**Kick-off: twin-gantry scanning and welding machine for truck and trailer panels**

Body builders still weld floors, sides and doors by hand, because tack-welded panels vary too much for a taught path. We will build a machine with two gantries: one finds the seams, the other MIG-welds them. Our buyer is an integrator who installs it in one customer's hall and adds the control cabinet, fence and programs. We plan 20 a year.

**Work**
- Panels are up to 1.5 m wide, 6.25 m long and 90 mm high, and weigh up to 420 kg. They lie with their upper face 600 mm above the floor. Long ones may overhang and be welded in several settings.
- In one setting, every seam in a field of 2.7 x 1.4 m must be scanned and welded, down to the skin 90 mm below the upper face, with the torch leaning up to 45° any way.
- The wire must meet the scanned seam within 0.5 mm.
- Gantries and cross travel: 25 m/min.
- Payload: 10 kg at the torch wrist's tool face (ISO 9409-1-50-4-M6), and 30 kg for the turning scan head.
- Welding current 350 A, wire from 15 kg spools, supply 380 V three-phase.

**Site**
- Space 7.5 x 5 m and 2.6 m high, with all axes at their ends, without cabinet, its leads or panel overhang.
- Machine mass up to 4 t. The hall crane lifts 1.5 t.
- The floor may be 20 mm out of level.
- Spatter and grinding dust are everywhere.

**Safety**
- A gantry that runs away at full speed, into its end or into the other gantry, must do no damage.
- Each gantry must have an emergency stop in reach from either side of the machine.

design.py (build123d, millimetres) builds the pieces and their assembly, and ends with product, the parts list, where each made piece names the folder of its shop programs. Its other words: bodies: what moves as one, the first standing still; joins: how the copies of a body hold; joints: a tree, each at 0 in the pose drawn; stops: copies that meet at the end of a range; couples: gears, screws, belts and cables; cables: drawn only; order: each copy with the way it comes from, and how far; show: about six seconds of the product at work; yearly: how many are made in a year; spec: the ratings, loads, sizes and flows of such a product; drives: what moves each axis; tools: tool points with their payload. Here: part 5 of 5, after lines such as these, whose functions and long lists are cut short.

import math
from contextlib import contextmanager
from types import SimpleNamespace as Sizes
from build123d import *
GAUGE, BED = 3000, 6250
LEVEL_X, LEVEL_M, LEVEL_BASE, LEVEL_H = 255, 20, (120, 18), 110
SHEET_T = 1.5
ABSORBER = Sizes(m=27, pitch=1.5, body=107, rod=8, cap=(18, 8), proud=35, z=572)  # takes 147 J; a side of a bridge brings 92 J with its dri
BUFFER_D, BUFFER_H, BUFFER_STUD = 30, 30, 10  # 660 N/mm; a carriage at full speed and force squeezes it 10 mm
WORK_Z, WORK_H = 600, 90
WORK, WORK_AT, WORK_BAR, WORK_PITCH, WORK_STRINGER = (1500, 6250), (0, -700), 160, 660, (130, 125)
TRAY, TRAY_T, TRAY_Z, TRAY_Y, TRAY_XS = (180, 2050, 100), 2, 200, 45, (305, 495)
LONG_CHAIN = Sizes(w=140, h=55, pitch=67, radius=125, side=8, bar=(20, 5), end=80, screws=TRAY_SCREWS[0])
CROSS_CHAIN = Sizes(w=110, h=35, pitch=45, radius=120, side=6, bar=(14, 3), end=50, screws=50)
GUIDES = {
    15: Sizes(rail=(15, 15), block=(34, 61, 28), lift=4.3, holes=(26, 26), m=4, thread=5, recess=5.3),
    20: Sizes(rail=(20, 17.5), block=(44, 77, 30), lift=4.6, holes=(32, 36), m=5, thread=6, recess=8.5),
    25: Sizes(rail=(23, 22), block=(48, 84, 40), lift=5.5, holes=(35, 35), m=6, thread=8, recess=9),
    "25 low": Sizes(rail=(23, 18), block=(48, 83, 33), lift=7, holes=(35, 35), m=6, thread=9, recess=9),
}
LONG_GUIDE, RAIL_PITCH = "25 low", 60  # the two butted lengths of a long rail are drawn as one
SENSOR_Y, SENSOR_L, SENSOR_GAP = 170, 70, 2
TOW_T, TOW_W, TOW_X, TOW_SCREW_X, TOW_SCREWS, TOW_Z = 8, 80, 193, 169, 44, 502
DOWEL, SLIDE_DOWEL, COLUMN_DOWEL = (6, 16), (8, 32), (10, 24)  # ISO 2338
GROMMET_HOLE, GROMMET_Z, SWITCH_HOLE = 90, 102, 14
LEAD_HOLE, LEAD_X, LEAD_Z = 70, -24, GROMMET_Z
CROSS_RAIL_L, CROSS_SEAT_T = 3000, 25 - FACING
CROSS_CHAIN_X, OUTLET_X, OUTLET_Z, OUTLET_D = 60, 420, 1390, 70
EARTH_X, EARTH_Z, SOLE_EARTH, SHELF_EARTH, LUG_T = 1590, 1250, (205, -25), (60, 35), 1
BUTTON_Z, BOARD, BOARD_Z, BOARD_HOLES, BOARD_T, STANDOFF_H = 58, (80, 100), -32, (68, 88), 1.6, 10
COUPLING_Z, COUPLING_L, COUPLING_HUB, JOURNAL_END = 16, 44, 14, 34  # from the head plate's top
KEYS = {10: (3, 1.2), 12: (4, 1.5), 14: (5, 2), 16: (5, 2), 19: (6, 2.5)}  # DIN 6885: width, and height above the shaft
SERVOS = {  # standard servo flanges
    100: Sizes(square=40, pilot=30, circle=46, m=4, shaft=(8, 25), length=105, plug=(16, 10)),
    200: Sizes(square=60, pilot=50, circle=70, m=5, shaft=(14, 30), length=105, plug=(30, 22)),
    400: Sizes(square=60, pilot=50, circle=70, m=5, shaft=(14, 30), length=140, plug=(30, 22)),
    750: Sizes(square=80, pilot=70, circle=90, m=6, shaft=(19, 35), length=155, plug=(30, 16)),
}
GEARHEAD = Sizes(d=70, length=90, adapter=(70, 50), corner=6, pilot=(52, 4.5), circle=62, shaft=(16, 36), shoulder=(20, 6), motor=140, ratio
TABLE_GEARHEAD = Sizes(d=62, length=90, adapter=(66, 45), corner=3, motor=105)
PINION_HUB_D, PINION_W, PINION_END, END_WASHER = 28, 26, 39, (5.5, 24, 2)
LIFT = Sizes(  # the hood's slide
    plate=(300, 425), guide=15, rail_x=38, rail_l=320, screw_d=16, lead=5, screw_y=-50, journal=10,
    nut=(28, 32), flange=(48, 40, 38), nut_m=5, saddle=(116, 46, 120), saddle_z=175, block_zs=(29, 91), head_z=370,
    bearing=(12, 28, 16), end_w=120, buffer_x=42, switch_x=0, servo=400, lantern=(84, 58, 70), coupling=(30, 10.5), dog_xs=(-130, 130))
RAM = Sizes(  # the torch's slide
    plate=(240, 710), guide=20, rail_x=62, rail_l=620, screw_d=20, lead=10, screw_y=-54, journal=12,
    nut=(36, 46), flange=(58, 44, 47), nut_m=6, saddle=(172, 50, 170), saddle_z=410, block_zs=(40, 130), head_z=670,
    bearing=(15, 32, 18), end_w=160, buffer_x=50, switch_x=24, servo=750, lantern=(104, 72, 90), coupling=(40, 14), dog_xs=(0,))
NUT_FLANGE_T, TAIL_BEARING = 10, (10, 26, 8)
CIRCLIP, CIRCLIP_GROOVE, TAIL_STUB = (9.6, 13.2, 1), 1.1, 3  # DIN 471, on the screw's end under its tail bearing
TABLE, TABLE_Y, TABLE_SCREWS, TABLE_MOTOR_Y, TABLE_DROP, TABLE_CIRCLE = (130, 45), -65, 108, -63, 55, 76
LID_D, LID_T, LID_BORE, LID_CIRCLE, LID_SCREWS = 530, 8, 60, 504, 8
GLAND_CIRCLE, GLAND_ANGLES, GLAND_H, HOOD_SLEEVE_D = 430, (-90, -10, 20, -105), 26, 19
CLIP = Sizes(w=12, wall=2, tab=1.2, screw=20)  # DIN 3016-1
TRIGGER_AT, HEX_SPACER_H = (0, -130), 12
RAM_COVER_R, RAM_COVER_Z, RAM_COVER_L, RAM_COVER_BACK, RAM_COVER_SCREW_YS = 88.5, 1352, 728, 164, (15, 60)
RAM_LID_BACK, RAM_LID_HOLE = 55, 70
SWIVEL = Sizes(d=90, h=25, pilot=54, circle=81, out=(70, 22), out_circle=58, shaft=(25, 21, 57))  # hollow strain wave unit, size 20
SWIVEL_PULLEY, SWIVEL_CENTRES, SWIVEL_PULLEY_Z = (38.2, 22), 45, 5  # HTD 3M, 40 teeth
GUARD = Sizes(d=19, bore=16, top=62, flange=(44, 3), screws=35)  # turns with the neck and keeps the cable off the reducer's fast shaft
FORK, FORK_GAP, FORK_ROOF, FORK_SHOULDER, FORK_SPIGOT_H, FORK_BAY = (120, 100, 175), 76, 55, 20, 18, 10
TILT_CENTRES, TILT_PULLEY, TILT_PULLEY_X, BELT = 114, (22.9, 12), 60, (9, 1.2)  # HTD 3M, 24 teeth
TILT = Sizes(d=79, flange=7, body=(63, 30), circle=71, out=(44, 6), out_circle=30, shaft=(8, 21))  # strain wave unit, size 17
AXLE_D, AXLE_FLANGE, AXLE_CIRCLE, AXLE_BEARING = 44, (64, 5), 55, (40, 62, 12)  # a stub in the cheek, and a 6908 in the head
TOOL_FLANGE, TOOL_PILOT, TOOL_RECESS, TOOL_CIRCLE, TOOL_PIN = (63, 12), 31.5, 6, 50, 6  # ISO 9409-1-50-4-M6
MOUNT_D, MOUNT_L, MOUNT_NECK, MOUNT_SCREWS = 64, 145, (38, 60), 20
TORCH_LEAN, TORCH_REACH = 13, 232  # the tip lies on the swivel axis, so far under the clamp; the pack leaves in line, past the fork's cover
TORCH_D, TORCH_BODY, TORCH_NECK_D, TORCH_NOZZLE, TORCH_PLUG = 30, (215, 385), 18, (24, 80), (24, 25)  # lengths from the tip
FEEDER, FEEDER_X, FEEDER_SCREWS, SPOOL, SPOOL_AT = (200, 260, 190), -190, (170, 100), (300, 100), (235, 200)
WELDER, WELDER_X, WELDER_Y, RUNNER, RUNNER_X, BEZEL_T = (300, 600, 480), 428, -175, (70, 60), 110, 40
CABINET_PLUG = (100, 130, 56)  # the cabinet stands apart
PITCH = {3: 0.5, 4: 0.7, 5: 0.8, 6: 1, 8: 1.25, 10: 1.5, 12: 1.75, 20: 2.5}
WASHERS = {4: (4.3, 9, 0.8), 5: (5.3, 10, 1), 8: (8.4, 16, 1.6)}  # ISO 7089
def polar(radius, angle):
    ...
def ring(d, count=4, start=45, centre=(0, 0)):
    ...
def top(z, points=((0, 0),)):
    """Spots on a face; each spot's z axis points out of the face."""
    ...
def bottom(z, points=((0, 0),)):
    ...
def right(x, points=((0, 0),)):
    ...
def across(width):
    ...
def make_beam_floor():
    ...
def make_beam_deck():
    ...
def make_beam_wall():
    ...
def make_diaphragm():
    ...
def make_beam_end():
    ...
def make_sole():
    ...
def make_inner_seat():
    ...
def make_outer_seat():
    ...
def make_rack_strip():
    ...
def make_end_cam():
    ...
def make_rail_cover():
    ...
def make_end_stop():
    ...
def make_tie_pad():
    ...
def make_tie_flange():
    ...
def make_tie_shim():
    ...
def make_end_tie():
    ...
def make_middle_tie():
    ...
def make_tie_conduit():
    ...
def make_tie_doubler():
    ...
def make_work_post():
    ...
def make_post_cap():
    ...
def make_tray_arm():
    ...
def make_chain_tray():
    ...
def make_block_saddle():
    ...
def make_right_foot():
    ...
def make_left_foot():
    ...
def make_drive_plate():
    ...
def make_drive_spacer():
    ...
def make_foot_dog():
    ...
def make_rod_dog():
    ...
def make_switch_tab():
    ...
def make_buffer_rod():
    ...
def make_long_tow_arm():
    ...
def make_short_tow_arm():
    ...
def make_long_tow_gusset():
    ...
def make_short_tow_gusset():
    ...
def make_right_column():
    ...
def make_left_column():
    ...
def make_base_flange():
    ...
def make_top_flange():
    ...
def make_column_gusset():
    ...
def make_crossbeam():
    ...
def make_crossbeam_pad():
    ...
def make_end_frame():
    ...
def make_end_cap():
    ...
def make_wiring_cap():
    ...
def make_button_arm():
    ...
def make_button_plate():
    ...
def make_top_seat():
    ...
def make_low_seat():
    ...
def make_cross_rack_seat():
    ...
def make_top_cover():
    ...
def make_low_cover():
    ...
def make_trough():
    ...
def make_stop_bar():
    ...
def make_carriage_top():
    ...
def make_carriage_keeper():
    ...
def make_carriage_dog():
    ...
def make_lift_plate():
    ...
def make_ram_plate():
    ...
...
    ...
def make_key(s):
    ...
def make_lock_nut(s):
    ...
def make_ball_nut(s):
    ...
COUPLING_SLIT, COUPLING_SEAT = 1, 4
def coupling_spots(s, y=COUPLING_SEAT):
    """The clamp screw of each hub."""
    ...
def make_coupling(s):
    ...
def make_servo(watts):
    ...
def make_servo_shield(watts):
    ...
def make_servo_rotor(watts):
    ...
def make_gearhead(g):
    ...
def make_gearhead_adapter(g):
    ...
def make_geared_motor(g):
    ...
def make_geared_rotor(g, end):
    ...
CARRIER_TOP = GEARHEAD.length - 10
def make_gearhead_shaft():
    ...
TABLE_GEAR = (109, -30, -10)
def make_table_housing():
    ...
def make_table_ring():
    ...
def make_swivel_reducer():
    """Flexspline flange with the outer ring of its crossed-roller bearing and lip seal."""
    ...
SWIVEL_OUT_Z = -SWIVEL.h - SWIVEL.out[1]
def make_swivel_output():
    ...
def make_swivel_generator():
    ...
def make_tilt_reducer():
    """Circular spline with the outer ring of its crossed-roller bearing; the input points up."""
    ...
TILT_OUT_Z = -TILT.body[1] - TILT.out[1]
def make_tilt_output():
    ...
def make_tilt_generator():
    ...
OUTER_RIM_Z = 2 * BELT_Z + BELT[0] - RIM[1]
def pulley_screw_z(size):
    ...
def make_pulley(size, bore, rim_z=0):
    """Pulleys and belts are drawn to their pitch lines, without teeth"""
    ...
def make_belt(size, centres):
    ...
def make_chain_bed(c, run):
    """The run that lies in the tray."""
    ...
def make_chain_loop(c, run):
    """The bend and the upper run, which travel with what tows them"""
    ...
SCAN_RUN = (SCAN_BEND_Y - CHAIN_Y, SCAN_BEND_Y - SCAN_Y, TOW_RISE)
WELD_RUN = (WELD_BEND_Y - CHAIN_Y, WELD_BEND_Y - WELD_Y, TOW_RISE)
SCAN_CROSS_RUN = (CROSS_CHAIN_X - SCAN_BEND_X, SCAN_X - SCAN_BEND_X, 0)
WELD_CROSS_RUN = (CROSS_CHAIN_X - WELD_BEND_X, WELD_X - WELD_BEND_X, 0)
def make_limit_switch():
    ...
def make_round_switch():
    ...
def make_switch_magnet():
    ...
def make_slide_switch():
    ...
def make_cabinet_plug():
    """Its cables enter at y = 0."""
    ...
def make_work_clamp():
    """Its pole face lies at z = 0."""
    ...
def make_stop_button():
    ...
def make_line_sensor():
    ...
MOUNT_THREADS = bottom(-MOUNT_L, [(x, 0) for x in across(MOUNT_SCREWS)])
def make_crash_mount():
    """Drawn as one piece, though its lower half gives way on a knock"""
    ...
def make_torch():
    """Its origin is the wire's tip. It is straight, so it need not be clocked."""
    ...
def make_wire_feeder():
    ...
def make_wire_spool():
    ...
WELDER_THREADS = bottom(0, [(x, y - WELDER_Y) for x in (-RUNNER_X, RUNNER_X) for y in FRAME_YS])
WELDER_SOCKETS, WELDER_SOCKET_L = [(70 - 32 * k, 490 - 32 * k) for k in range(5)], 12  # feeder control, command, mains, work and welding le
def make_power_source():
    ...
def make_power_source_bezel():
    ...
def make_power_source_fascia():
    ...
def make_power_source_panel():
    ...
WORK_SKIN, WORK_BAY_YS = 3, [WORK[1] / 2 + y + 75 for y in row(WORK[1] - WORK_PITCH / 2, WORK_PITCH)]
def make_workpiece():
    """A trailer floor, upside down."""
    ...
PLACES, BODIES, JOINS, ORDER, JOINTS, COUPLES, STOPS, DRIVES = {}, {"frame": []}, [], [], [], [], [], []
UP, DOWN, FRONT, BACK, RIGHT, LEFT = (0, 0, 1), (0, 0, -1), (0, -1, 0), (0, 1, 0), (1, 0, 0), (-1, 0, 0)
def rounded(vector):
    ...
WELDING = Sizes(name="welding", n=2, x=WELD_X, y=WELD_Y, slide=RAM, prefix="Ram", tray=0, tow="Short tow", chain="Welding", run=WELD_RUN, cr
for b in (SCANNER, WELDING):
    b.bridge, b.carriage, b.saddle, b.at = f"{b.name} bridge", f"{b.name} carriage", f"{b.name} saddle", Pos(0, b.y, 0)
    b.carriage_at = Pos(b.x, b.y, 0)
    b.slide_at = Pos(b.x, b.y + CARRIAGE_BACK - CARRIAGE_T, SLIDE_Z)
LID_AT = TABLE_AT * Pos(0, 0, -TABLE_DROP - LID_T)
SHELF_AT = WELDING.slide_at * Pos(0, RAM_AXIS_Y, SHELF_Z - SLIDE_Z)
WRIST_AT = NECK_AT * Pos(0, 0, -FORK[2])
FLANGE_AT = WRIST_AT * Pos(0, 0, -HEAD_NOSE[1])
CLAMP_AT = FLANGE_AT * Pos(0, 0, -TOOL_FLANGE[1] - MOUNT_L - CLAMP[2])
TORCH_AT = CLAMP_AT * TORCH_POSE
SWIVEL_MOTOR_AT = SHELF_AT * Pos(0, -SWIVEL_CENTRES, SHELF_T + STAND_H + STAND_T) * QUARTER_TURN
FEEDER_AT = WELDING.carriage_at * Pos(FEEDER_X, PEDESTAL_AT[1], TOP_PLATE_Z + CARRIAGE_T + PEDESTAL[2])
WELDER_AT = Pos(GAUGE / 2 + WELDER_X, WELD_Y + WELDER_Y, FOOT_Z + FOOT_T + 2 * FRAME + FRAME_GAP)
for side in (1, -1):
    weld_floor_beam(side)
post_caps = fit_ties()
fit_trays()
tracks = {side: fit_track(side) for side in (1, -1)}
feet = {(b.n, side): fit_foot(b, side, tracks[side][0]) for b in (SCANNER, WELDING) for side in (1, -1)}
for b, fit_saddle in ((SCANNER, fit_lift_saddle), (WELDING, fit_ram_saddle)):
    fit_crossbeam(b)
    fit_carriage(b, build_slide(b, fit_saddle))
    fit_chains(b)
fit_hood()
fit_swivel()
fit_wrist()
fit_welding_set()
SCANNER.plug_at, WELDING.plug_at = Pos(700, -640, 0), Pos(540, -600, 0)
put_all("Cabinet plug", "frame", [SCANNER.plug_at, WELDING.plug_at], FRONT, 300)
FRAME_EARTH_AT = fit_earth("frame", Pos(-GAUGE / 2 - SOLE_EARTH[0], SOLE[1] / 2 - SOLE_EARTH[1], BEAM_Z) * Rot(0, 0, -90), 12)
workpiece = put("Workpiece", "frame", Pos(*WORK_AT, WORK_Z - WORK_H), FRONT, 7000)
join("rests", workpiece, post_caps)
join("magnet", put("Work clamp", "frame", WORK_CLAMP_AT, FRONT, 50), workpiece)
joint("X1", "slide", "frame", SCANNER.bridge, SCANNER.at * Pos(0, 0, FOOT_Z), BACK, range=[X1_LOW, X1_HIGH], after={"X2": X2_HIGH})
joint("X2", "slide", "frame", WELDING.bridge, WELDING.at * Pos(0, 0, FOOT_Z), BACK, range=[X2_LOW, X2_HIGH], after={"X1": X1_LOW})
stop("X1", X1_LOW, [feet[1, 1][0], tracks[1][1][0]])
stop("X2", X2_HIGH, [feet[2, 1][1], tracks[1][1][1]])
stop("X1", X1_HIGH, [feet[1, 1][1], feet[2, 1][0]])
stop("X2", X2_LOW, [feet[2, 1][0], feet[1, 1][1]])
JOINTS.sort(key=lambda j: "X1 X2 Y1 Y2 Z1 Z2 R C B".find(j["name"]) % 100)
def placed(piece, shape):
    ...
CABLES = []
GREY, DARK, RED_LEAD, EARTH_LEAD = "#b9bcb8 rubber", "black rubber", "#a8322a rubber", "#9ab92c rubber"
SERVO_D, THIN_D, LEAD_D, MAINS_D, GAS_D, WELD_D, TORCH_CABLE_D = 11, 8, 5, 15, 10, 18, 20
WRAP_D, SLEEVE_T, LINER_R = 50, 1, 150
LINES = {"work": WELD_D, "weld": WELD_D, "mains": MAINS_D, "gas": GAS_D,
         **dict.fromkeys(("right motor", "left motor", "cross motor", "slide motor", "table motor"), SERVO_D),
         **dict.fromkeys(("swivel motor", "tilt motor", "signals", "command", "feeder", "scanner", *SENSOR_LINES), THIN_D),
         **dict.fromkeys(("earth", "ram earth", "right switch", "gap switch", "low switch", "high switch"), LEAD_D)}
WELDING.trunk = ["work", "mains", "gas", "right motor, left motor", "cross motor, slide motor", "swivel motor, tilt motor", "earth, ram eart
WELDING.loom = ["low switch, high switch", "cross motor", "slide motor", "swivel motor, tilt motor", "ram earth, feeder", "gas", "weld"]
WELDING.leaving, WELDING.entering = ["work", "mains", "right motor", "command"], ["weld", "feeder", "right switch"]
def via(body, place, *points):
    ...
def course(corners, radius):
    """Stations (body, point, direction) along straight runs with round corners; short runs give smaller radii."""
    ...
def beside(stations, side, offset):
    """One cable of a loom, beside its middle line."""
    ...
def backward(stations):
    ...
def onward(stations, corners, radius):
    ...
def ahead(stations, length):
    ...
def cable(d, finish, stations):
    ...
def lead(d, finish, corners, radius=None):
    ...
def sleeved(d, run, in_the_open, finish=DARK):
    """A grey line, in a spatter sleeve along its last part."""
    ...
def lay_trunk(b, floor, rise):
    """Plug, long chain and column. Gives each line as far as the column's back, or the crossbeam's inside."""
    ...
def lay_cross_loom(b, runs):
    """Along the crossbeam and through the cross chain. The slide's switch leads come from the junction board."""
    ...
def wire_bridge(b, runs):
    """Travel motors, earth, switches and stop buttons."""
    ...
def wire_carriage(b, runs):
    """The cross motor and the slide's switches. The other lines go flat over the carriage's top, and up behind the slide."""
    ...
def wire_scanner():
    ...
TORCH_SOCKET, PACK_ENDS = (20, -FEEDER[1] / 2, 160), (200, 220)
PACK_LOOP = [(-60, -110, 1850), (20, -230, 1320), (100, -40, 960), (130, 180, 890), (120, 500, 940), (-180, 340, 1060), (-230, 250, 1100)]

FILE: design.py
def wire_welder():
    b, body = WELDING, WELDING.carriage
    runs = lay_trunk(b, [(1760, -290), (1460, -95), (1180, -150), (860, -190), (620, -280)], [(TRAY_XS[0], -120, TOW_Z + 31), (240, -80, 690)])
    for k, (name, (x, z)) in enumerate(zip(("feeder", "command", "mains", "work", "weld"), WELDER_SOCKETS)):
        run, rear, shift = backward(runs[name]) if name in b.entering else runs[name], WELDER[1], 28 * k
        swing = via(b.bridge, WELDER_AT, (-200, 400, 40 + 15 * k), (-190, rear + 90, 40 + 15 * k), (160, rear + 110, 60 + shift), (340 - shift, rear + 110, 250), (x + 120, rear + 130, z + 60), (x, rear + 130, z), (x, rear + WELDER_SOCKET_L, z))
        outside = onward(run[-1:], ahead(run, 70) + swing, 120)
        if name in b.entering:
            runs[name] = backward(outside)[:-1] + runs[name]
        else:
            sleeved(LINES[name], run, outside)
    lay_cross_loom(b, runs)
    wire_bridge(b, runs)
    rising, at, servo = wire_carriage(b, runs), b.carriage_at, SERVOS[750]
    run, plug = rising["slide motor"], (-servo.square / 2 - servo.plug[1], servo.length - 30)
    sleeved(SERVO_D, runs["slide motor"], onward(run, ahead(run, 200) + via(body, b.motor_at, (0, plug[0] - 110, plug[1] - 130), (0, plug[0] - 70, plug[1]), (0, *plug)), 60))
    lid_z = RAM_COVER_Z + RAM_COVER_L - SHELF_Z
    for name, finish, x, down in (("swivel motor", DARK, 20, via(b.saddle, SWIVEL_MOTOR_AT, (0, -41, 260), (0, -41, SERVOS[200].length - 2))),
                                  ("ram earth", DARK, -15, via(b.saddle, b.ram_earth_at, (70, 0, 150), (70, 0, LUG_Z), (LUG_L, 0, LUG_Z))),
                                  ("tilt motor", RED_LEAD, 0, via(b.saddle, SHELF_AT, (0, 0, GUARD.top)) + via("wrist", WRIST_AT, (3, 0, FORK[2] + 40), (3, 0, TILT_CENTRES + 25), (-33, 0, TILT_CENTRES + 25)))):
        run = rising[name]
        outside = onward(run, ahead(run, 250) + via(body, at, (65 + x, -70, 2240)) + via(b.saddle, SHELF_AT, (x, 0, lid_z + 160), (x, 0, lid_z - 60)), 140)
        cable(LINES[name], EARTH_LEAD if "earth" in name else GREY, runs[name][:-1] + onward(outside, ahead(outside, 100) + down, 28))
        cable(LINES[name] + 2 * SLEEVE_T, finish, outside)
    for k, (name, finish) in enumerate((("feeder", DARK), ("gas", RED_LEAD), ("weld", DARK))):
        run, y, z = rising[name], 30 - 25 * k, 200 + 35 * k
        arch = via(body, at, (110 + 10 * k, y - 60, 2160 + 35 * k)) + via(body, FEEDER_AT, (170, y - 20, z + 150), (170, y, z), (FEEDER[0] / 2 - 35, y, z))
        outside = onward(run, ahead(run, 250) + arch, 90)
        if name in b.entering:
            cable(LINES[name], finish, runs[name][:-1] + outside)
        else:
            sleeved(LINES[name], runs[name], outside, finish)
    axis = Pos(WRIST_AT.position.X, WRIST_AT.position.Y, 0)
    out = via(body, FEEDER_AT, TORCH_SOCKET, (TORCH_SOCKET[0], TORCH_SOCKET[1] - PACK_ENDS[0], TORCH_SOCKET[2])) + via(body, axis, PACK_LOOP[0])
    plug_z = TORCH_BODY[1] + TORCH_PLUG[1]
    pack = course(out + via(b.saddle, axis, *PACK_LOOP[1:4]) + via("wrist", axis, *PACK_LOOP[4:]) + via("torch", TORCH_AT, (0, 0, plug_z + PACK_ENDS[1]), (0, 0, plug_z)), 3 * LINER_R)
    cable(TORCH_CABLE_D, DARK, pack)
    along = beside(pack, Vector(RIGHT), ((TORCH_CABLE_D + LEAD_D) / 2, 0))[:-2]  # the crash switch's lead is tied to the pack
    cable(LEAD_D, DARK, onward(along, ahead(along, 20) + via("torch", CLAMP_AT, (-90, 70, 180), (0, 75, 85), (0, MOUNT_D / 2, 85)), 25))


wire_scanner()
wire_welder()
lead(LEAD_D, EARTH_LEAD, via("frame", FRAME_EARTH_AT, (LUG_L, 0, LUG_Z), (120, 0, LUG_Z)) + via("frame", Pos(0, 0, LEAD_D), (-GAUGE / 2 - SOLE_EARTH[0], -330), (0, -950), (WELDING.plug_at.position.X - 160, -950))
     + via("frame", WELDING.plug_at, (-160, -60, LEAD_D), (-CABINET_PLUG[0] / 2, -60, 20)), 80)


if __name__ == "__main__":
    assembly = Compound(children=[
        *placed("Beam floor", make_beam_floor()),  # Beam floor
        *placed("Sole", make_sole()),  # Sole
        *placed("Diaphragm", make_diaphragm()),  # Diaphragm
        *placed("Beam end", make_beam_end()),  # Beam end
        *placed("Beam wall", make_beam_wall()),  # Beam wall
        *placed("Beam deck", make_beam_deck()),  # Beam deck
        *placed("Rack strip", make_rack_strip()),  # Rack strip
        *placed("Inner seat", make_inner_seat()),  # Inner seat
        *placed("Outer seat", make_outer_seat()),  # Outer seat
        *placed("Tie pad", make_tie_pad()),  # Tie pad
        *placed("End cam", make_end_cam()),  # End cam
        *placed("Tray arm", make_tray_arm()),  # Tray arm
        *placed("Dowel", make_dowel(*DOWEL)),  # Dowel
        *placed("Levelling foot", make_levelling_foot()),  # Levelling foot
        *placed("Lock nut M20", make_nut(20, 30, 18)),  # Lock nut M20
        *placed("End tie", make_end_tie()),  # End tie
        *placed("Tie flange", make_tie_flange()),  # Tie flange
        *placed("Tie doubler", make_tie_doubler()),  # Tie doubler
        *placed("Tie conduit", make_tie_conduit()),  # Tie conduit
        *placed("Work post", make_work_post()),  # Work post
        *placed("Post cap", make_post_cap()),  # Post cap
        *placed("Middle tie", make_middle_tie()),  # Middle tie
        *placed("Tie shim", make_tie_shim()),  # Tie shim
        *placed("Chain tray", make_chain_tray()),  # Chain tray
        *placed("Long rail", make_rail(LONG_GUIDE, BED)),  # Long rail
        *placed("Long rack", make_rack(BED)),  # Long rack
        *placed("Foot block", make_block(LONG_GUIDE)),  # Foot block
        *placed("Block saddle", make_block_saddle()),  # Block saddle
        *placed("End stop", make_end_stop()),  # End stop
        *placed("Rail cover", make_rail_cover()),  # Rail cover
        *placed("Foot dog", make_foot_dog()),  # Foot dog
        *placed("Shock absorber", make_shock_absorber()),  # Shock absorber
        *placed("Absorber nut", make_nut(ABSORBER.m, 32, LOCK_NUT_H)),  # Absorber nut
        *placed("Long tow arm", make_long_tow_arm()),  # Long tow arm
        *placed("Long tow gusset", make_long_tow_gusset()),  # Long tow gusset
        *placed("Drive plate", make_drive_plate()),  # Drive plate
        *placed("Gearhead", make_gearhead(GEARHEAD)),  # Gearhead
        *placed("Gearhead adapter", make_gearhead_adapter(GEARHEAD)),  # Gearhead adapter
        *placed("Travel motor", make_geared_motor(GEARHEAD)),  # Travel motor
        *placed("Gearhead shaft", make_gearhead_shaft()),  # Gearhead shaft
        *placed("Travel rotor", make_geared_rotor(GEARHEAD, CARRIER_TOP + 0.5)),  # Travel rotor
        *placed("Pinion", make_pinion()),  # Pinion
        *placed("End washer", make_ring(*END_WASHER)),  # End washer
        *placed("Drive spacer", make_drive_spacer()),  # Drive spacer
        *placed("Right foot", make_right_foot()),  # Right foot
        *placed("Washer M8", make_ring(*WASHERS[8])),  # Washer M8
        *placed("Column dowel", make_dowel(*COLUMN_DOWEL)),  # Column dowel
        *placed("Switch tab", make_switch_tab()),  # Switch tab
        *placed("Proximity switch", make_round_switch()),  # Proximity switch
        *placed("Switch nut", make_nut(12, 18, 6)),  # Switch nut
        *placed("Base flange", make_base_flange()),  # Base flange
        *placed("Right column", make_right_column()),  # Right column
        *placed("Top flange", make_top_flange()),  # Top flange
        *placed("Column gusset", make_column_gusset()),  # Column gusset
        *placed("Column grommet", make_grommet(GROMMET_HOLE, 76, 120)),  # Column grommet
        *placed("Lead grommet", make_grommet(LEAD_HOLE, 60, 80)),  # Lead grommet
        *placed("Left foot", make_left_foot()),  # Left foot
        *placed("Left column", make_left_column()),  # Left column
        *placed("Left grommet", make_grommet(GROMMET_HOLE, 20, 120)),  # Left grommet
        *placed("Rod dog", make_rod_dog()),  # Rod dog
        *placed("Buffer rod", make_buffer_rod()),  # Buffer rod
        *placed("Short tow arm", make_short_tow_arm()),  # Short tow arm
        *placed("Short tow gusset", make_short_tow_gusset()),  # Short tow gusset
        *placed("Crossbeam", make_crossbeam()),  # Crossbeam
        *placed("Crossbeam pad", make_crossbeam_pad()),  # Crossbeam pad
        *placed("End frame", make_end_frame()),  # End frame
        *placed("Top seat", make_top_seat()),  # Top seat
        *placed("Cross rack seat", make_cross_rack_seat()),  # Cross rack seat
        *placed("Low seat", make_low_seat()),  # Low seat
        *placed("Cross rail", make_rail(25, CROSS_RAIL_L)),  # Cross rail
        *placed("Carriage block", make_block(25)),  # Carriage block
        *placed("Earth lug", make_earth_lug()),  # Earth lug
        *placed("Stop button", make_stop_button()),  # Stop button
        *placed("Button nut", make_nut(22, 27, 6)),  # Button nut
        *placed("Switch grommet", make_grommet(SWITCH_HOLE, LEAD_D, 19)),  # Switch grommet
        *placed("Outlet grommet", make_grommet(OUTLET_D, 60, 80)),  # Outlet grommet
        *placed("Cross rack", make_rack(CROSS_RAIL_L)),  # Cross rack
        *placed("Top cover", make_top_cover()),  # Top cover
        *placed("Low cover", make_low_cover()),  # Low cover
        *placed("Trough", make_trough()),  # Trough
        *placed("Stop bar", make_stop_bar()),  # Stop bar
        *placed("Buffer", make_buffer()),  # Buffer
        *placed("Limit switch", make_limit_switch()),  # Limit switch
        *placed("End cap", make_end_cap()),  # End cap
        *placed("Button arm", make_button_arm()),  # Button arm
        *placed("Button plate", make_button_plate()),  # Button plate
        *placed("Wiring cap", make_wiring_cap()),  # Wiring cap
        *placed("Stand-off", make_ring(3, 4.2, STANDOFF_H)),  # Stand-off
        *placed("Junction board", make_junction_board()),  # Junction board
        *placed("Lift plate", make_lift_plate()),  # Lift plate
        *placed("Carriage dog", make_carriage_dog()),  # Carriage dog
        *placed("Switch magnet", make_switch_magnet()),  # Switch magnet
        *placed("Slide switch", make_slide_switch()),  # Slide switch
        *placed("Lift rail", make_rail(LIFT.guide, LIFT.rail_l)),  # Lift rail
        *placed("Lift block", make_block(LIFT.guide)),  # Lift block
        *placed("Lift tail", make_lift_tail()),  # Lift tail
        *placed("Slide dowel", make_dowel(*SLIDE_DOWEL)),  # Slide dowel
        *placed("Lift saddle", make_lift_saddle()),  # Lift saddle
        *placed("Lift ram", make_lift_ram()),  # Lift ram
        *placed("Lift screw", make_ball_screw(LIFT)),  # Lift screw
        *placed("Lift nut", make_ball_nut(LIFT)),  # Lift nut
        *placed("Tail bearing inner ring", make_inner_ring(*TAIL_BEARING)),  # Tail bearing inner ring
        *placed("Tail bearing outer ring", make_outer_ring(*TAIL_BEARING)),  # Tail bearing outer ring
        *placed("Tail circlip", make_circlip(*CIRCLIP)),  # Tail circlip
        *placed("Lift head", make_lift_head()),  # Lift head
        *placed("Lift bearing inner ring", make_inner_ring(*LIFT.bearing)),  # Lift bearing inner ring
        *placed("Lift bearing outer ring", make_outer_ring(*LIFT.bearing)),  # Lift bearing outer ring
        *placed("Lift lock nut", make_lock_nut(LIFT)),  # Lift lock nut

        *placed("Lift key", make_key(LIFT)),  # Lift key
        *placed("Lift lantern", make_lift_lantern()),  # Lift lantern
        *placed("Lift coupling", make_coupling(LIFT)),  # Lift coupling
        *placed("Lift motor shield", make_servo_shield(400)),  # Lift motor shield
        *placed("Lift motor", make_servo(400)),  # Lift motor
        *placed("Lift rotor", make_servo_rotor(400)),  # Lift rotor
        *placed("Lift cheek", make_lift_cheek()),  # Lift cheek
        *placed("Left cheek", make_left_cheek()),  # Left cheek
        *placed("Carriage top", make_carriage_top()),  # Carriage top
        *placed("Carriage keeper", make_carriage_keeper()),  # Carriage keeper
        *placed("Scanner chain bed", make_chain_bed(LONG_CHAIN, SCAN_RUN)),  # Scanner chain bed
        *placed("Scanner chain loop", make_chain_loop(LONG_CHAIN, SCAN_RUN)),  # Scanner chain loop
        *placed("Scanner cross chain bed", make_chain_bed(CROSS_CHAIN, SCAN_CROSS_RUN)),  # Scanner cross chain bed
        *placed("Scanner cross chain loop", make_chain_loop(CROSS_CHAIN, SCAN_CROSS_RUN)),  # Scanner cross chain loop
        *placed("Nylon nut M5", make_nylon_nut(5, 8, 4.7, 6.2)),  # Nylon nut M5
        *placed("Ram plate", make_ram_plate()),  # Ram plate
        *placed("Ram rail", make_rail(RAM.guide, RAM.rail_l)),  # Ram rail
        *placed("Ram block", make_block(RAM.guide)),  # Ram block
        *placed("Ram tail", make_ram_tail()),  # Ram tail
        *placed("Ram saddle", make_ram_saddle()),  # Ram saddle
        *placed("Ram bar", make_ram_bar()),  # Ram bar
        *placed("Swivel shelf", make_swivel_shelf()),  # Swivel shelf
        *placed("Ram screw", make_ball_screw(RAM)),  # Ram screw
        *placed("Ram nut", make_ball_nut(RAM)),  # Ram nut
        *placed("Ram head", make_ram_head()),  # Ram head
        *placed("Ram bearing inner ring", make_inner_ring(*RAM.bearing)),  # Ram bearing inner ring
        *placed("Ram bearing outer ring", make_outer_ring(*RAM.bearing)),  # Ram bearing outer ring
        *placed("Ram lock nut", make_lock_nut(RAM)),  # Ram lock nut
        *placed("Ram key", make_key(RAM)),  # Ram key
        *placed("Ram lantern", make_ram_lantern()),  # Ram lantern
        *placed("Ram coupling", make_coupling(RAM)),  # Ram coupling
        *placed("Ram motor shield", make_servo_shield(750)),  # Ram motor shield
        *placed("Ram motor", make_servo(750)),  # Ram motor
        *placed("Ram rotor", make_servo_rotor(750)),  # Ram rotor
        *placed("Welding chain bed", make_chain_bed(LONG_CHAIN, WELD_RUN)),  # Welding chain bed
        *placed("Welding chain loop", make_chain_loop(LONG_CHAIN, WELD_RUN)),  # Welding chain loop
        *placed("Welding cross chain bed", make_chain_bed(CROSS_CHAIN, WELD_CROSS_RUN)),  # Welding cross chain bed
        *placed("Welding cross chain loop", make_chain_loop(CROSS_CHAIN, WELD_CROSS_RUN)),  # Welding cross chain loop
        *placed("Table bracket", make_table_bracket()),  # Table bracket
        *placed("Table dog", make_table_dog()),  # Table dog
        *placed("Table housing", make_table_housing()),  # Table housing
        *placed("Table gearhead", make_gearhead(TABLE_GEARHEAD)),  # Table gearhead
        *placed("Table adapter", make_gearhead_adapter(TABLE_GEARHEAD)),  # Table adapter
        *placed("Table ring", make_table_ring()),  # Table ring
        *placed("Table motor", make_geared_motor(TABLE_GEARHEAD)),  # Table motor
        *placed("Table rotor", make_geared_rotor(TABLE_GEARHEAD, TABLE_GEAR[1])),  # Table rotor
        *placed("Hood lid", make_hood_lid()),  # Hood lid
        *placed("Cable gland", make_cable_gland()),  # Cable gland
        *placed("Cable clip", make_cable_clip()),  # Cable clip
        *placed("Sensor bracket", make_sensor_bracket()),  # Sensor bracket
        *placed("Line sensor", make_line_sensor()),  # Line sensor
        *placed("Hex spacer", make_hex_spacer()),  # Hex spacer
        *placed("Trigger board", make_trigger_board()),  # Trigger board
        *placed("Hood ring", make_hood_ring()),  # Hood ring
        *placed("Hood cone", make_hood_cone()),  # Hood cone
        *placed("Hood facet", make_hood_facet()),  # Hood facet
        *placed("Hood corner", make_hood_corner()),  # Hood corner
        *placed("Swivel reducer", make_swivel_reducer()),  # Swivel reducer
        *placed("Swivel output", make_swivel_output()),  # Swivel output
        *placed("Swivel generator", make_swivel_generator()),  # Swivel generator
        *placed("Swivel pulley", make_pulley(SWIVEL_PULLEY, SWIVEL.shaft[0])),  # Swivel pulley
        *placed("Stand post", make_stand_post()),  # Stand post
        *placed("Swivel motor plate", make_swivel_motor_plate()),  # Swivel motor plate
        *placed("Swivel motor shield", make_servo_shield(200)),  # Swivel motor shield
        *placed("Swivel motor", make_servo(200)),  # Swivel motor
        *placed("Swivel rotor", make_servo_rotor(200)),  # Swivel rotor
        *placed("Swivel motor pulley", make_pulley(SWIVEL_PULLEY, SERVOS[200].shaft[0], OUTER_RIM_Z)),  # Swivel motor pulley
        *placed("Swivel belt", make_belt(SWIVEL_PULLEY, SWIVEL_CENTRES)),  # Swivel belt
        *placed("Washer M5", make_ring(*WASHERS[5])),  # Washer M5
        *placed("Wrist neck", make_wrist_neck()),  # Wrist neck
        *placed("Guard tube", make_guard_tube()),  # Guard tube
        *placed("Stop ring", make_stop_ring()),  # Stop ring
        *placed("Tilt motor plate", make_tilt_motor_plate()),  # Tilt motor plate
        *placed("Tilt motor shield", make_servo_shield(100)),  # Tilt motor shield
        *placed("Tilt motor", make_servo(100)),  # Tilt motor
        *placed("Tilt rotor", make_servo_rotor(100)),  # Tilt rotor
        *placed("Tilt head", make_tilt_head()),  # Tilt head
        *placed("Axle bearing inner ring", make_inner_ring(*AXLE_BEARING)),  # Axle bearing inner ring
        *placed("Axle bearing outer ring", make_outer_ring(*AXLE_BEARING)),  # Axle bearing outer ring
        *placed("Wrist fork", make_wrist_fork()),  # Wrist fork
        *placed("Tilt reducer", make_tilt_reducer()),  # Tilt reducer
        *placed("Tilt output", make_tilt_output()),  # Tilt output
        *placed("Tilt generator", make_tilt_generator()),  # Tilt generator
        *placed("Tilt axle", make_tilt_axle()),  # Tilt axle
        *placed("Washer M4", make_ring(*WASHERS[4])),  # Washer M4
        *placed("Tilt pulley", make_pulley(TILT_PULLEY, TILT.shaft[0])),  # Tilt pulley
        *placed("Tilt belt", make_belt(TILT_PULLEY, TILT_CENTRES)),  # Tilt belt
        *placed("Fork cover", make_fork_cover()),  # Fork cover
        *placed("Tool flange", make_tool_flange()),  # Tool flange
        *placed("Crash mount", make_crash_mount()),  # Crash mount
        *placed("Torch clamp", make_torch_clamp()),  # Torch clamp
        *placed("Torch", make_torch()),  # Torch
        *placed("Ram cover", make_ram_cover()),  # Ram cover
        *placed("Ram cover lid", make_ram_cover_lid()),  # Ram cover lid
        *placed("Lid grommet", make_grommet(RAM_LID_HOLE, 60, 80, SHEET_T)),  # Lid grommet
        *placed("Feeder pedestal", make_feeder_pedestal()),  # Feeder pedestal
        *placed("Wire feeder", make_wire_feeder()),  # Wire feeder
        *placed("Wire spool", make_wire_spool()),  # Wire spool
        *placed("Nylon nut M6", make_nylon_nut(6, 10, 5.2, 7)),  # Nylon nut M6
        *placed("Platform side", make_platform_side()),  # Platform side
        *placed("Lower platform rail", make_lower_platform_rail()),  # Lower platform rail
        *placed("Platform spacer", make_platform_spacer()),  # Platform spacer
        *placed("Upper platform rail", make_upper_platform_rail()),  # Upper platform rail
        *placed("Power source", make_power_source()),  # Power source
        *placed("Power source bezel", make_power_source_bezel()),  # Power source bezel
        *placed("Power source fascia", make_power_source_fascia()),  # Power source fascia
        *placed("Power source panel", make_power_source_panel()),  # Power source panel
        *placed("Cabinet plug", make_cabinet_plug()),  # Cabinet plug
        *placed("Workpiece", make_workpiece()),  # Workpiece
        *placed("Work clamp", make_work_clamp()),  # Work clamp
        *placed("Button screw M4x8", make_button_screw(4, 8)),  # Button screw M4x8
        *placed("Button screw M4x12", make_button_screw(4, 12)),  # Button screw M4x12
        *placed("Button screw M5x8", make_button_screw(5, 8)),  # Button screw M5x8
        *placed("Button screw M5x10", make_button_screw(5, 10)),  # Button screw M5x10
        *placed("Button screw M5x12", make_button_screw(5, 12)),  # Button screw M5x12
        *placed("Button screw M6x8", make_button_screw(6, 8)),  # Button screw M6x8
        *placed("Button screw M6x12", make_button_screw(6, 12)),  # Button screw M6x12
        *placed("Cap screw M3x8", make_cap_screw(3, 8)),  # Cap screw M3x8
        *placed("Cap screw M4x12", make_cap_screw(4, 12)),  # Cap screw M4x12
        *placed("Cap screw M4x16", make_cap_screw(4, 16)),  # Cap screw M4x16
        *placed("Cap screw M4x20", make_cap_screw(4, 20)),  # Cap screw M4x20
        *placed("Cap screw M4x25", make_cap_screw(4, 25)),  # Cap screw M4x25
        *placed("Cap screw M4x35", make_cap_screw(4, 35)),  # Cap screw M4x35
        *placed("Cap screw M4x70", make_cap_screw(4, 70)),  # Cap screw M4x70
        *placed("Cap screw M5x10", make_cap_screw(5, 10)),  # Cap screw M5x10
        *placed("Cap screw M5x16", make_cap_screw(5, 16)),  # Cap screw M5x16
        *placed("Cap screw M5x20", make_cap_screw(5, 20)),  # Cap screw M5x20
        *placed("Cap screw M5x40", make_cap_screw(5, 40)),  # Cap screw M5x40
        *placed("Cap screw M5x50", make_cap_screw(5, 50)),  # Cap screw M5x50
        *placed("Cap screw M5x75", make_cap_screw(5, 75)),  # Cap screw M5x75
        *placed("Cap screw M6x16", make_cap_screw(6, 16)),  # Cap screw M6x16
        *placed("Cap screw M6x20", make_cap_screw(6, 20)),  # Cap screw M6x20
        *placed("Cap screw M6x25", make_cap_screw(6, 25)),  # Cap screw M6x25
        *placed("Cap screw M6x30", make_cap_screw(6, 30)),  # Cap screw M6x30
        *placed("Cap screw M6x45", make_cap_screw(6, 45)),  # Cap screw M6x45
        *placed("Cap screw M6x60", make_cap_screw(6, 60)),  # Cap screw M6x60
        *placed("Cap screw M8x16", make_cap_screw(8, 16)),  # Cap screw M8x16
        *placed("Cap screw M8x30", make_cap_screw(8, 30)),  # Cap screw M8x30
        *placed("Cap screw M8x35", make_cap_screw(8, 35)),  # Cap screw M8x35
        *placed("Cap screw M8x40", make_cap_screw(8, 40)),  # Cap screw M8x40
        *placed("Cap screw M8x55", make_cap_screw(8, 55)),  # Cap screw M8x55
        *placed("Cap screw M12x25", make_cap_screw(12, 25)),  # Cap screw M12x25
        *placed("Cap screw M12x40", make_cap_screw(12, 40)),  # Cap screw M12x40
        *placed("Cap screw M12x45", make_cap_screw(12, 45)),  # Cap screw M12x45
        *placed("Set screw M4x5", make_set_screw(4, 5)),  # Set screw M4x5
        *placed("Sunk screw M5x20", make_sunk_screw(5, 20)),  # Sunk screw M5x20
        *placed("Sunk screw M5x25", make_sunk_screw(5, 25)),  # Sunk screw M5x25
        *placed("Sunk screw M6x30", make_sunk_screw(6, 30)),  # Sunk screw M6x30
        *placed("Sunk screw M8x30", make_sunk_screw(8, 30)),  # Sunk screw M8x30
    ])

# ================================================================ the product
RED, YELLOW, BLACK, BRIGHT = "#992a33 paint", "#e9cb12 paint", "#202224 paint", "aluminium"
STEEL, SHEET, ALLOY = "mild steel S235", "steel DC01", "aluminium 6061-T6"
MADE = {
    (STEEL, RED): "Beam floor, Beam deck, Beam wall, Diaphragm, Beam end, Sole, Inner seat, Outer seat, Rack strip, End cam, Tie pad, Tie flange, End tie, Middle tie, Tie conduit, Tie doubler, Work post, Post cap, Tray arm",
    (STEEL, YELLOW): "Right foot, Left foot, Right column, Left column, Base flange, Top flange, Column gusset, Crossbeam, Crossbeam pad, End frame, Top seat, Low seat, Cross rack seat, "
                     "Lower platform rail, Upper platform rail, Platform side, Platform spacer, Hood ring",
    (SHEET, YELLOW): "Hood facet, Hood corner, Hood cone, Ram cover, Ram cover lid",
    (STEEL, BLACK): "Long tow arm, Short tow arm, Long tow gusset, Short tow gusset, Feeder pedestal, End cap, Button arm, Button plate",
    (SHEET, BLACK): "Rail cover, Chain tray, Top cover, Low cover, Trough, Wiring cap, Sensor bracket",
    (STEEL, "blackened steel"): "End stop, Foot dog, Rod dog, Buffer rod, Stop bar, Drive plate, Drive spacer, Switch tab, Carriage dog, Tilt axle, Block saddle, Tie shim, Table dog, Stop ring",
    (ALLOY, BRIGHT): "Carriage top, Carriage keeper, Lift plate, Ram plate, Lift tail, Ram tail, Lift head, Ram head, Lift saddle, Lift cheek, Left cheek, Table bracket, Hood lid, "
                     "Swivel shelf, Swivel motor plate, Tilt motor plate, Stand post, Tool flange, Torch clamp",
    (ALLOY, BLACK): "Lift lantern, Ram lantern, Lift ram, Ram saddle",
    (ALLOY, RED): "Ram bar, Wrist neck, Wrist fork, Tilt head",
    ("PA12", RED): "Fork cover",
    ("PA12", "white plastic"): "Guard tube",
    ("FR4", "green plastic"): "Junction board, Trigger board",
}
STANDARDS = {"Cap": "ISO4762", "Sunk": "ISO10642", "Button": "ISO7380", "Set": "ISO4026"}


def threads(spots, d, depth, pitch=None, male=False):
    return [{"male": male, "d": d, "pitch": pitch or PITCH[d], "from": rounded(spot.position), "to": rounded((spot * Pos(0, 0, -depth)).position)} for spot in spots]


def bought(name, grams, finish="steel", material="steel", **more):
    return {"bought": name, "grams": grams, "finish": finish, "material": material, **more}


def guide_parts(size, rail, runner, rail_grams, block_grams):
    name = f"profile rail guide size {size}, ball blocks with wipers and steel scrapers"
    return {rail: bought(name, rail_grams), runner: bought(name, block_grams, threads=threads(block_spots(size), GUIDES[size].m, GUIDES[size].thread))}


def servo_parts(prefix, watts, rating, grams):
    name = f"AC servo motor {watts} W 3000 rpm, {rating}, 17-bit absolute encoder"
    return {f"{prefix} motor": bought(name, grams[0], BLACK), f"{prefix} motor shield": bought(name, grams[1], BRIGHT, "aluminium"), f"{prefix} rotor": bought(name, grams[2])}


def slide_parts(prefix, s, grams):
    name, (bore, outer, width) = f"ball screw {s.screw_d} x {s.lead} C7 with machined ends and keyseat", s.bearing
    pair, key_w = f"paired angular-contact bearings {bore} x {outer} x {width}, sealed", KEYS[s.journal][0]
    return {f"{prefix} screw": bought(name, grams[0], threads=threads(top(fixed_bearing_z(s) + width + LOCK_NUT_H + 2), bore, LOCK_NUT_H + 3, 1, True)),
            f"{prefix} nut": bought(name, grams[1]),
            f"{prefix} bearing inner ring": bought(pair, grams[2]), f"{prefix} bearing outer ring": bought(pair, grams[3]),
            f"{prefix} lock nut": bought(f"self-locking bearing nut M{bore}x1", 9, "blackened steel", threads=threads(top(LOCK_NUT_H), bore, LOCK_NUT_H, 1)),
            f"{prefix} key": bought(f"parallel key DIN 6885 B {key_w} x {key_w} x {KEY_L}", round(0.00785 * key_w**2 * KEY_L, 1)),
            f"{prefix} coupling": bought(f"bellows coupling {s.coupling[0]} x {COUPLING_L} with keyed clamp hubs", grams[4], BRIGHT, "aluminium", threads=threads(coupling_spots(s, -COUPLING_SLIT / 2), 4, 8))}


def pulley(size, bore, teeth, grams):
    return bought(f"toothed pulley HTD 3M, {teeth} teeth, bore {bore}, one rim", grams, BRIGHT, "aluminium", threads=threads(right(size[0] / 2, [(0, pulley_screw_z(size))]), 4, (size[0] - bore) / 2))


def chain_parts(name, c, grams):
    kind = f"energy chain {c.w} x {c.h}, R{c.radius}, with dividers, shelves and strain-relief combs, {name.lower()}"
    return {f"{name} {part}": bought(kind, g, "#2b2d2f plastic", "PA6-GF30") for part, g in zip(("bed", "loop"), grams)}


GEAR_MOTOR = "AC servo motor 400 W 3000 rpm 1.27 N m, medium inertia, 17-bit absolute encoder, with planetary gearbox size 70, 16:1, shaft rated 2800 N radial and 2400 N axial"
ROTARY_TABLE = "hollow rotary table 130 with AC servo motor 200 W 0.64 N m and planetary gearbox, 50:1 in all"
RACK_SET = "helical rack and pinion set, module 2, hardened and ground"
HOLLOW_REDUCER, CUP_REDUCER = "hollow strain wave reducer unit size 20, 50:1", "strain wave reducer unit size 17, 50:1"
POWER_SOURCE, WIRE_FEEDER = "MIG power source 380 V three-phase, 350 A, with robot interface", "wire feeder 24 V with gas valve and 15 kg spool"
PIECES = {
    **{name: {"folder": name.lower().replace(" ", "_"), "material": material, "finish": finish} for (material, finish), names in MADE.items() for name in names.split(", ")},
    **{name: {"bought": f"{STANDARDS[name.split()[0]]} {name.split()[-1]}"} for name in PLACES if " screw M" in name},
    "Lock nut M20": {"bought": "ISO4032 M20"},
    **{f"Nylon nut M{m}": {"bought": f"ISO7040 M{m}"} for m in (5, 6)},
    **{f"Washer M{m}": {"bought": f"ISO7089 M{m}"} for m in WASHERS},
    "Switch nut": {"bought": "ISO4035 M12x1"},
    **{name: {"bought": f"ISO2338 {d}x{length}"} for name, (d, length) in (("Dowel", DOWEL), ("Slide dowel", SLIDE_DOWEL), ("Column dowel", COLUMN_DOWEL))},
    "End washer": bought("shaft end washer 5.5 x 24 x 2", 6.7, "zinc steel"),
    "Earth lug": bought("crimp ring lug 6 mm2, M6", 4, "zinc steel", "copper"),
    "Work clamp": bought("magnet work clamp, switchable, 400 A", 900, "brass", "steel and neodymium magnet"),
    "Stand-off": {"bought": f"STANDOFF M3x{STANDOFF_H}"},
    **{f"Tail bearing {part} ring": {"bought": "BEARING 6000"} for part in ("inner", "outer")},
    "Tail circlip": bought(f"circlip DIN 471 {TAIL_BEARING[0]} x {CIRCLIP[2]}", 0.4, "blackened steel", "spring steel", flexible=True),
    **{f"Axle bearing {part} ring": bought("deep-groove ball bearing 6908-2RS, 40 x 62 x 12", grams) for part, grams in (("inner", 40), ("outer", 72))},
    "Hex spacer": bought("hexagon spacer M3 x 12, male and female", 2.5, "brass", "brass", threads=threads(top(0), 3, 6, male=True) + threads(top(HEX_SPACER_H), 3, 7)),
    "Levelling foot": bought("levelling foot M20, base 120, with a lug for an M12 floor anchor", 1400, "blackened steel", threads=threads(top(LEVEL_H - 12), 20, LEVEL_H - 12 - LEVEL_BASE[1], male=True)),
    "Buffer": bought("polyurethane buffer 30 x 30, 90 Shore A, with M8 stud", 34, "black rubber", "TPU", threads=threads(top(0), 8, BUFFER_STUD, male=True)),
    "Shock absorber": bought("hydraulic shock absorber M27 x 1.5, stroke 25, 147 J, self-compensating, with built-in stop", 360, "blackened steel", threads=threads(top(0), ABSORBER.m, ABSORBER.body, ABSORBER.pitch, True)),
    "Absorber nut": bought("lock nut M27 x 1.5", 20, "blackened steel", threads=threads(top(LOCK_NUT_H), ABSORBER.m, LOCK_NUT_H, ABSORBER.pitch)),
    **{f"{name} grommet": bought(f"cable grommet for a {hole} mm hole", grams, "black rubber", "rubber EPDM")
       for name, hole, grams in (("Column", GROMMET_HOLE, 50), ("Left", GROMMET_HOLE, 120), ("Lead", LEAD_HOLE, 20), ("Outlet", OUTLET_D, 20), ("Switch", SWITCH_HOLE, 2), ("Lid", RAM_LID_HOLE, 14))},
    "Cable gland": bought("cable gland M20 x 1.5", 12, "black plastic", "PA6", threads=threads(top(0), 20, LID_T, 1.5, True)),
    "Cable clip": bought(f"rubber-lined cable clip DIN 3016-1, {HOOD_SLEEVE_D} x {CLIP.w}, for an M5 screw", 8, "black rubber"),  # band and lining are drawn as one
    **guide_parts(LONG_GUIDE, "Long rail", "Foot block", 16700, 410),
    **guide_parts(25, "Cross rail", "Carriage block", 9600, 510),
    **guide_parts(20, "Ram rail", "Ram block", 1370, 300),
    **guide_parts(15, "Lift rail", "Lift block", 500, 180),
    "Long rack": bought(RACK_SET, 25400),
    "Cross rack": bought(RACK_SET, 12200),
    "Pinion": bought(RACK_SET, 390),
    "Gearhead": bought(GEAR_MOTOR, 950, "#3a3c40 paint", threads=threads(bottom(0, ring(GEARHEAD.circle)), 5, 12)),
    "Gearhead adapter": bought(GEAR_MOTOR, 480, BRIGHT, "aluminium"),
    "Gearhead shaft": bought(GEAR_MOTOR, 950, threads=threads(SHAFT_END_SPOT, 5, 12)),
    "Travel motor": bought(GEAR_MOTOR, 1000, BLACK),
    "Travel rotor": bought(GEAR_MOTOR, 550),
    "Table housing": bought(ROTARY_TABLE, 1200, BRIGHT, "aluminium"),
    "Table ring": bought(ROTARY_TABLE, 1900, threads=threads(bottom(-TABLE_DROP, ring(TABLE_CIRCLE, 6)), 6, 15)),
    "Table gearhead": bought(ROTARY_TABLE, 600, "#3a3c40 paint"),
    "Table adapter": bought(ROTARY_TABLE, 330, BRIGHT, "aluminium"),
    "Table motor": bought(ROTARY_TABLE, 750, BLACK),
    "Table rotor": bought(ROTARY_TABLE, 500),
    **servo_parts("Lift", 400, "1.27 N m, 24 V brake", (1250, 100, 500)),
    **servo_parts("Ram", 750, "2.4 N m, 24 V brake", (2300, 190, 1000)),
    **servo_parts("Swivel", 200, "0.64 N m", (650, 100, 300)),
    **servo_parts("Tilt", 100, "0.32 N m, 24 V brake", (500, 40, 160)),
    **slide_parts("Lift", LIFT, (600, 190, 14, 42, 65)),
    **slide_parts("Ram", RAM, (1550, 360, 22, 60, 120)),
    "Swivel reducer": bought(HOLLOW_REDUCER, 600),
    "Swivel output": bought(HOLLOW_REDUCER, 600, threads=threads(bottom(SWIVEL_OUT_Z, ring(SWIVEL.out_circle, 6, 0)), 5, 12)),
    "Swivel generator": bought(HOLLOW_REDUCER, 250),
    "Tilt reducer": bought(CUP_REDUCER, 450),
    "Tilt output": bought(CUP_REDUCER, 180, threads=threads(bottom(TILT_OUT_Z, ring(TILT.out_circle, 6, 30)), 5, 12)),
    "Tilt generator": bought(CUP_REDUCER, 80),
    "Swivel pulley": pulley(SWIVEL_PULLEY, SWIVEL.shaft[0], 40, 38),
    "Swivel motor pulley": pulley(SWIVEL_PULLEY, SERVOS[200].shaft[0], 40, 58),
    "Tilt pulley": pulley(TILT_PULLEY, TILT.shaft[0], 24, 11),
    "Swivel belt": bought("toothed belt HTD 210-3M-9", 3, "black rubber", "rubber CR"),
    "Tilt belt": bought("toothed belt HTD 300-3M-9", 4.5, "black rubber", "rubber CR"),
    **chain_parts("Scanner chain", LONG_CHAIN, (5600, 4500)),
    **chain_parts("Welding chain", LONG_CHAIN, (9200, 1600)),
    **chain_parts("Scanner cross chain", CROSS_CHAIN, (900, 1000)),
    **chain_parts("Welding cross chain", CROSS_CHAIN, (650, 1250)),
    "Limit switch": bought("magnetic limit switch 24 V, block type, range 60 mm, PNP normally closed", 110, "black plastic", "PBT-GF30"),
    "Switch magnet": bought("actuating magnet 20 x 10, potted, for an M4 screw", 12, "black plastic", "ferrite"),
    "Slide switch": bought("inductive limit switch 24 V, block 25 x 25, weld-immune, range 8 mm on any metal, PNP normally closed", 45, "black plastic", "PBT-GF30"),
    "Proximity switch": bought("inductive proximity switch M12, 24 V, weld-immune, range 4 mm, PNP normally closed", 30, "chrome", "brass", threads=threads(top(SENSOR_L), 12, SENSOR_L, 1, True)),
    "Cabinet plug": bought("heavy-duty modular plug, keyed, 500 V, with earth contact", 850, "#8b8f92 paint", "aluminium"),
    "Stop button": bought("emergency stop button 22 mm, two channels, 24 V 3 A", 45, "red plastic", "PA6", threads=threads(top(0), 22, 16, 1, True)),
    "Button nut": bought("lock nut M22 x 1", 2, "black plastic", "PA6", threads=threads(top(6), 22, 6, 1)),
    "Line sensor": bought("laser line profile sensor 24 V 10 W with camera, filter and window", 750, BLACK, "aluminium", threads=threads(EYE_SPOTS, 5, 12)),
    "Crash mount": bought("sprung torch mount with collision switch 24 V, ISO 9409-1-50", 750, BRIGHT, "aluminium", threads=threads(MOUNT_THREADS, 5, 12)),
    "Torch": bought("straight machine MIG torch 350 A with insulated body, stop collar and rear connection", 750, "chrome", "brass"),
    "Wire feeder": bought(WIRE_FEEDER, 10000, "#c2402c paint"),
    "Wire spool": bought(WIRE_FEEDER, 16000, "black plastic"),
    "Power source": bought(POWER_SOURCE, 45000, "#55565c paint", threads=threads(WELDER_THREADS, 8, 20)),
    "Power source bezel": bought(POWER_SOURCE, 900, "#c8482a plastic", "ABS V0"),
    "Power source fascia": bought(POWER_SOURCE, 1200, "#2c2e30 plastic", "ABS V0"),
    "Power source panel": bought(POWER_SOURCE, 150, "#aeb5b2 plastic", "PC V0"),
    "Workpiece": bought("customer's trailer floor, tack-welded", 420000, "#a9a79f paint", prop=True),  # bare steel tubes and plate, drawn as one grey solid
}

WELD_TILT, WIRE_GAP, RUN_OUT = 45, 4, 50
WRIST_X, WRIST_Y, WRIST_Z = WRIST_AT.position
TORCH_L = WRIST_Z - CLAMP_AT.position.Z + TORCH_REACH
TIP_DROP, TIP_OUT = polar(TORCH_L, WELD_TILT)
BAY_XS = (WORK_AT[0] + WORK_STRINGER[1] + WORK_STRINGER[0] / 2, WORK_AT[0] + WORK[0] / 2 - WORK_BAR)
BAY_YS = [WORK_AT[1] + WORK_BAY_YS[-2] + y for y in across(WORK_PITCH - WORK_BAR)]
SEAM_Z2 = round(WORK_Z - WORK_H + WORK_SKIN + WIRE_GAP + TIP_DROP - WRIST_Z)
CROSS_SEAM_X2, LONG_SEAM_Y2 = round(BAY_YS[1] - WIRE_GAP - TIP_OUT - WRIST_Y), round(BAY_XS[0] + WIRE_GAP + TIP_OUT - WRIST_X)

product = {
    "name": "Twin-gantry scanning and welding robot",
    "yearly": 20,
    "pieces": PIECES,
    "bodies": BODIES,
    "joins": JOINS,
    "joints": JOINTS,
    "stops": STOPS,
    "couples": COUPLES,
    "drives": DRIVES,
    "tools": [{"on": "Tool flange-1", "at": rounded((FLANGE_AT * Pos(0, 0, -TOOL_FLANGE[1])).position), "payload_kg": 10},
              {"on": "Hood lid-1", "at": rounded(LID_AT.position), "payload_kg": 30}],
    "cables": CABLES,
    "order": ORDER,
    "show": [
        {"move": {"X1": -300, "Z1": -80, "X2": CROSS_SEAM_X2, "Y2": BAY_XS[1] - RUN_OUT - WRIST_X, "B": WELD_TILT}, "seconds": 1},
        {"move": {"Y1": 450, "R": 50, "Z2": SEAM_Z2}, "seconds": 0.9},
        {"move": {"Y1": -100, "Y2": BAY_XS[0] + RUN_OUT - WRIST_X}, "seconds": 1.4, "steady": True},
        {"move": {"R": 0, "Z2": 30}, "seconds": 0.7},
        {"move": {"R": -50, "X2": BAY_YS[1] - RUN_OUT - WRIST_Y, "Y2": LONG_SEAM_Y2, "C": 90}, "seconds": 0.8},
        {"move": {"Y1": 250, "Z2": SEAM_Z2}, "seconds": 0.7},
        {"move": {"X1": -850, "X2": BAY_YS[0] + RUN_OUT - WRIST_Y}, "seconds": 1.5, "steady": True},
    ],
    "spec": {"grams": 3100000, "volts": 380},
}
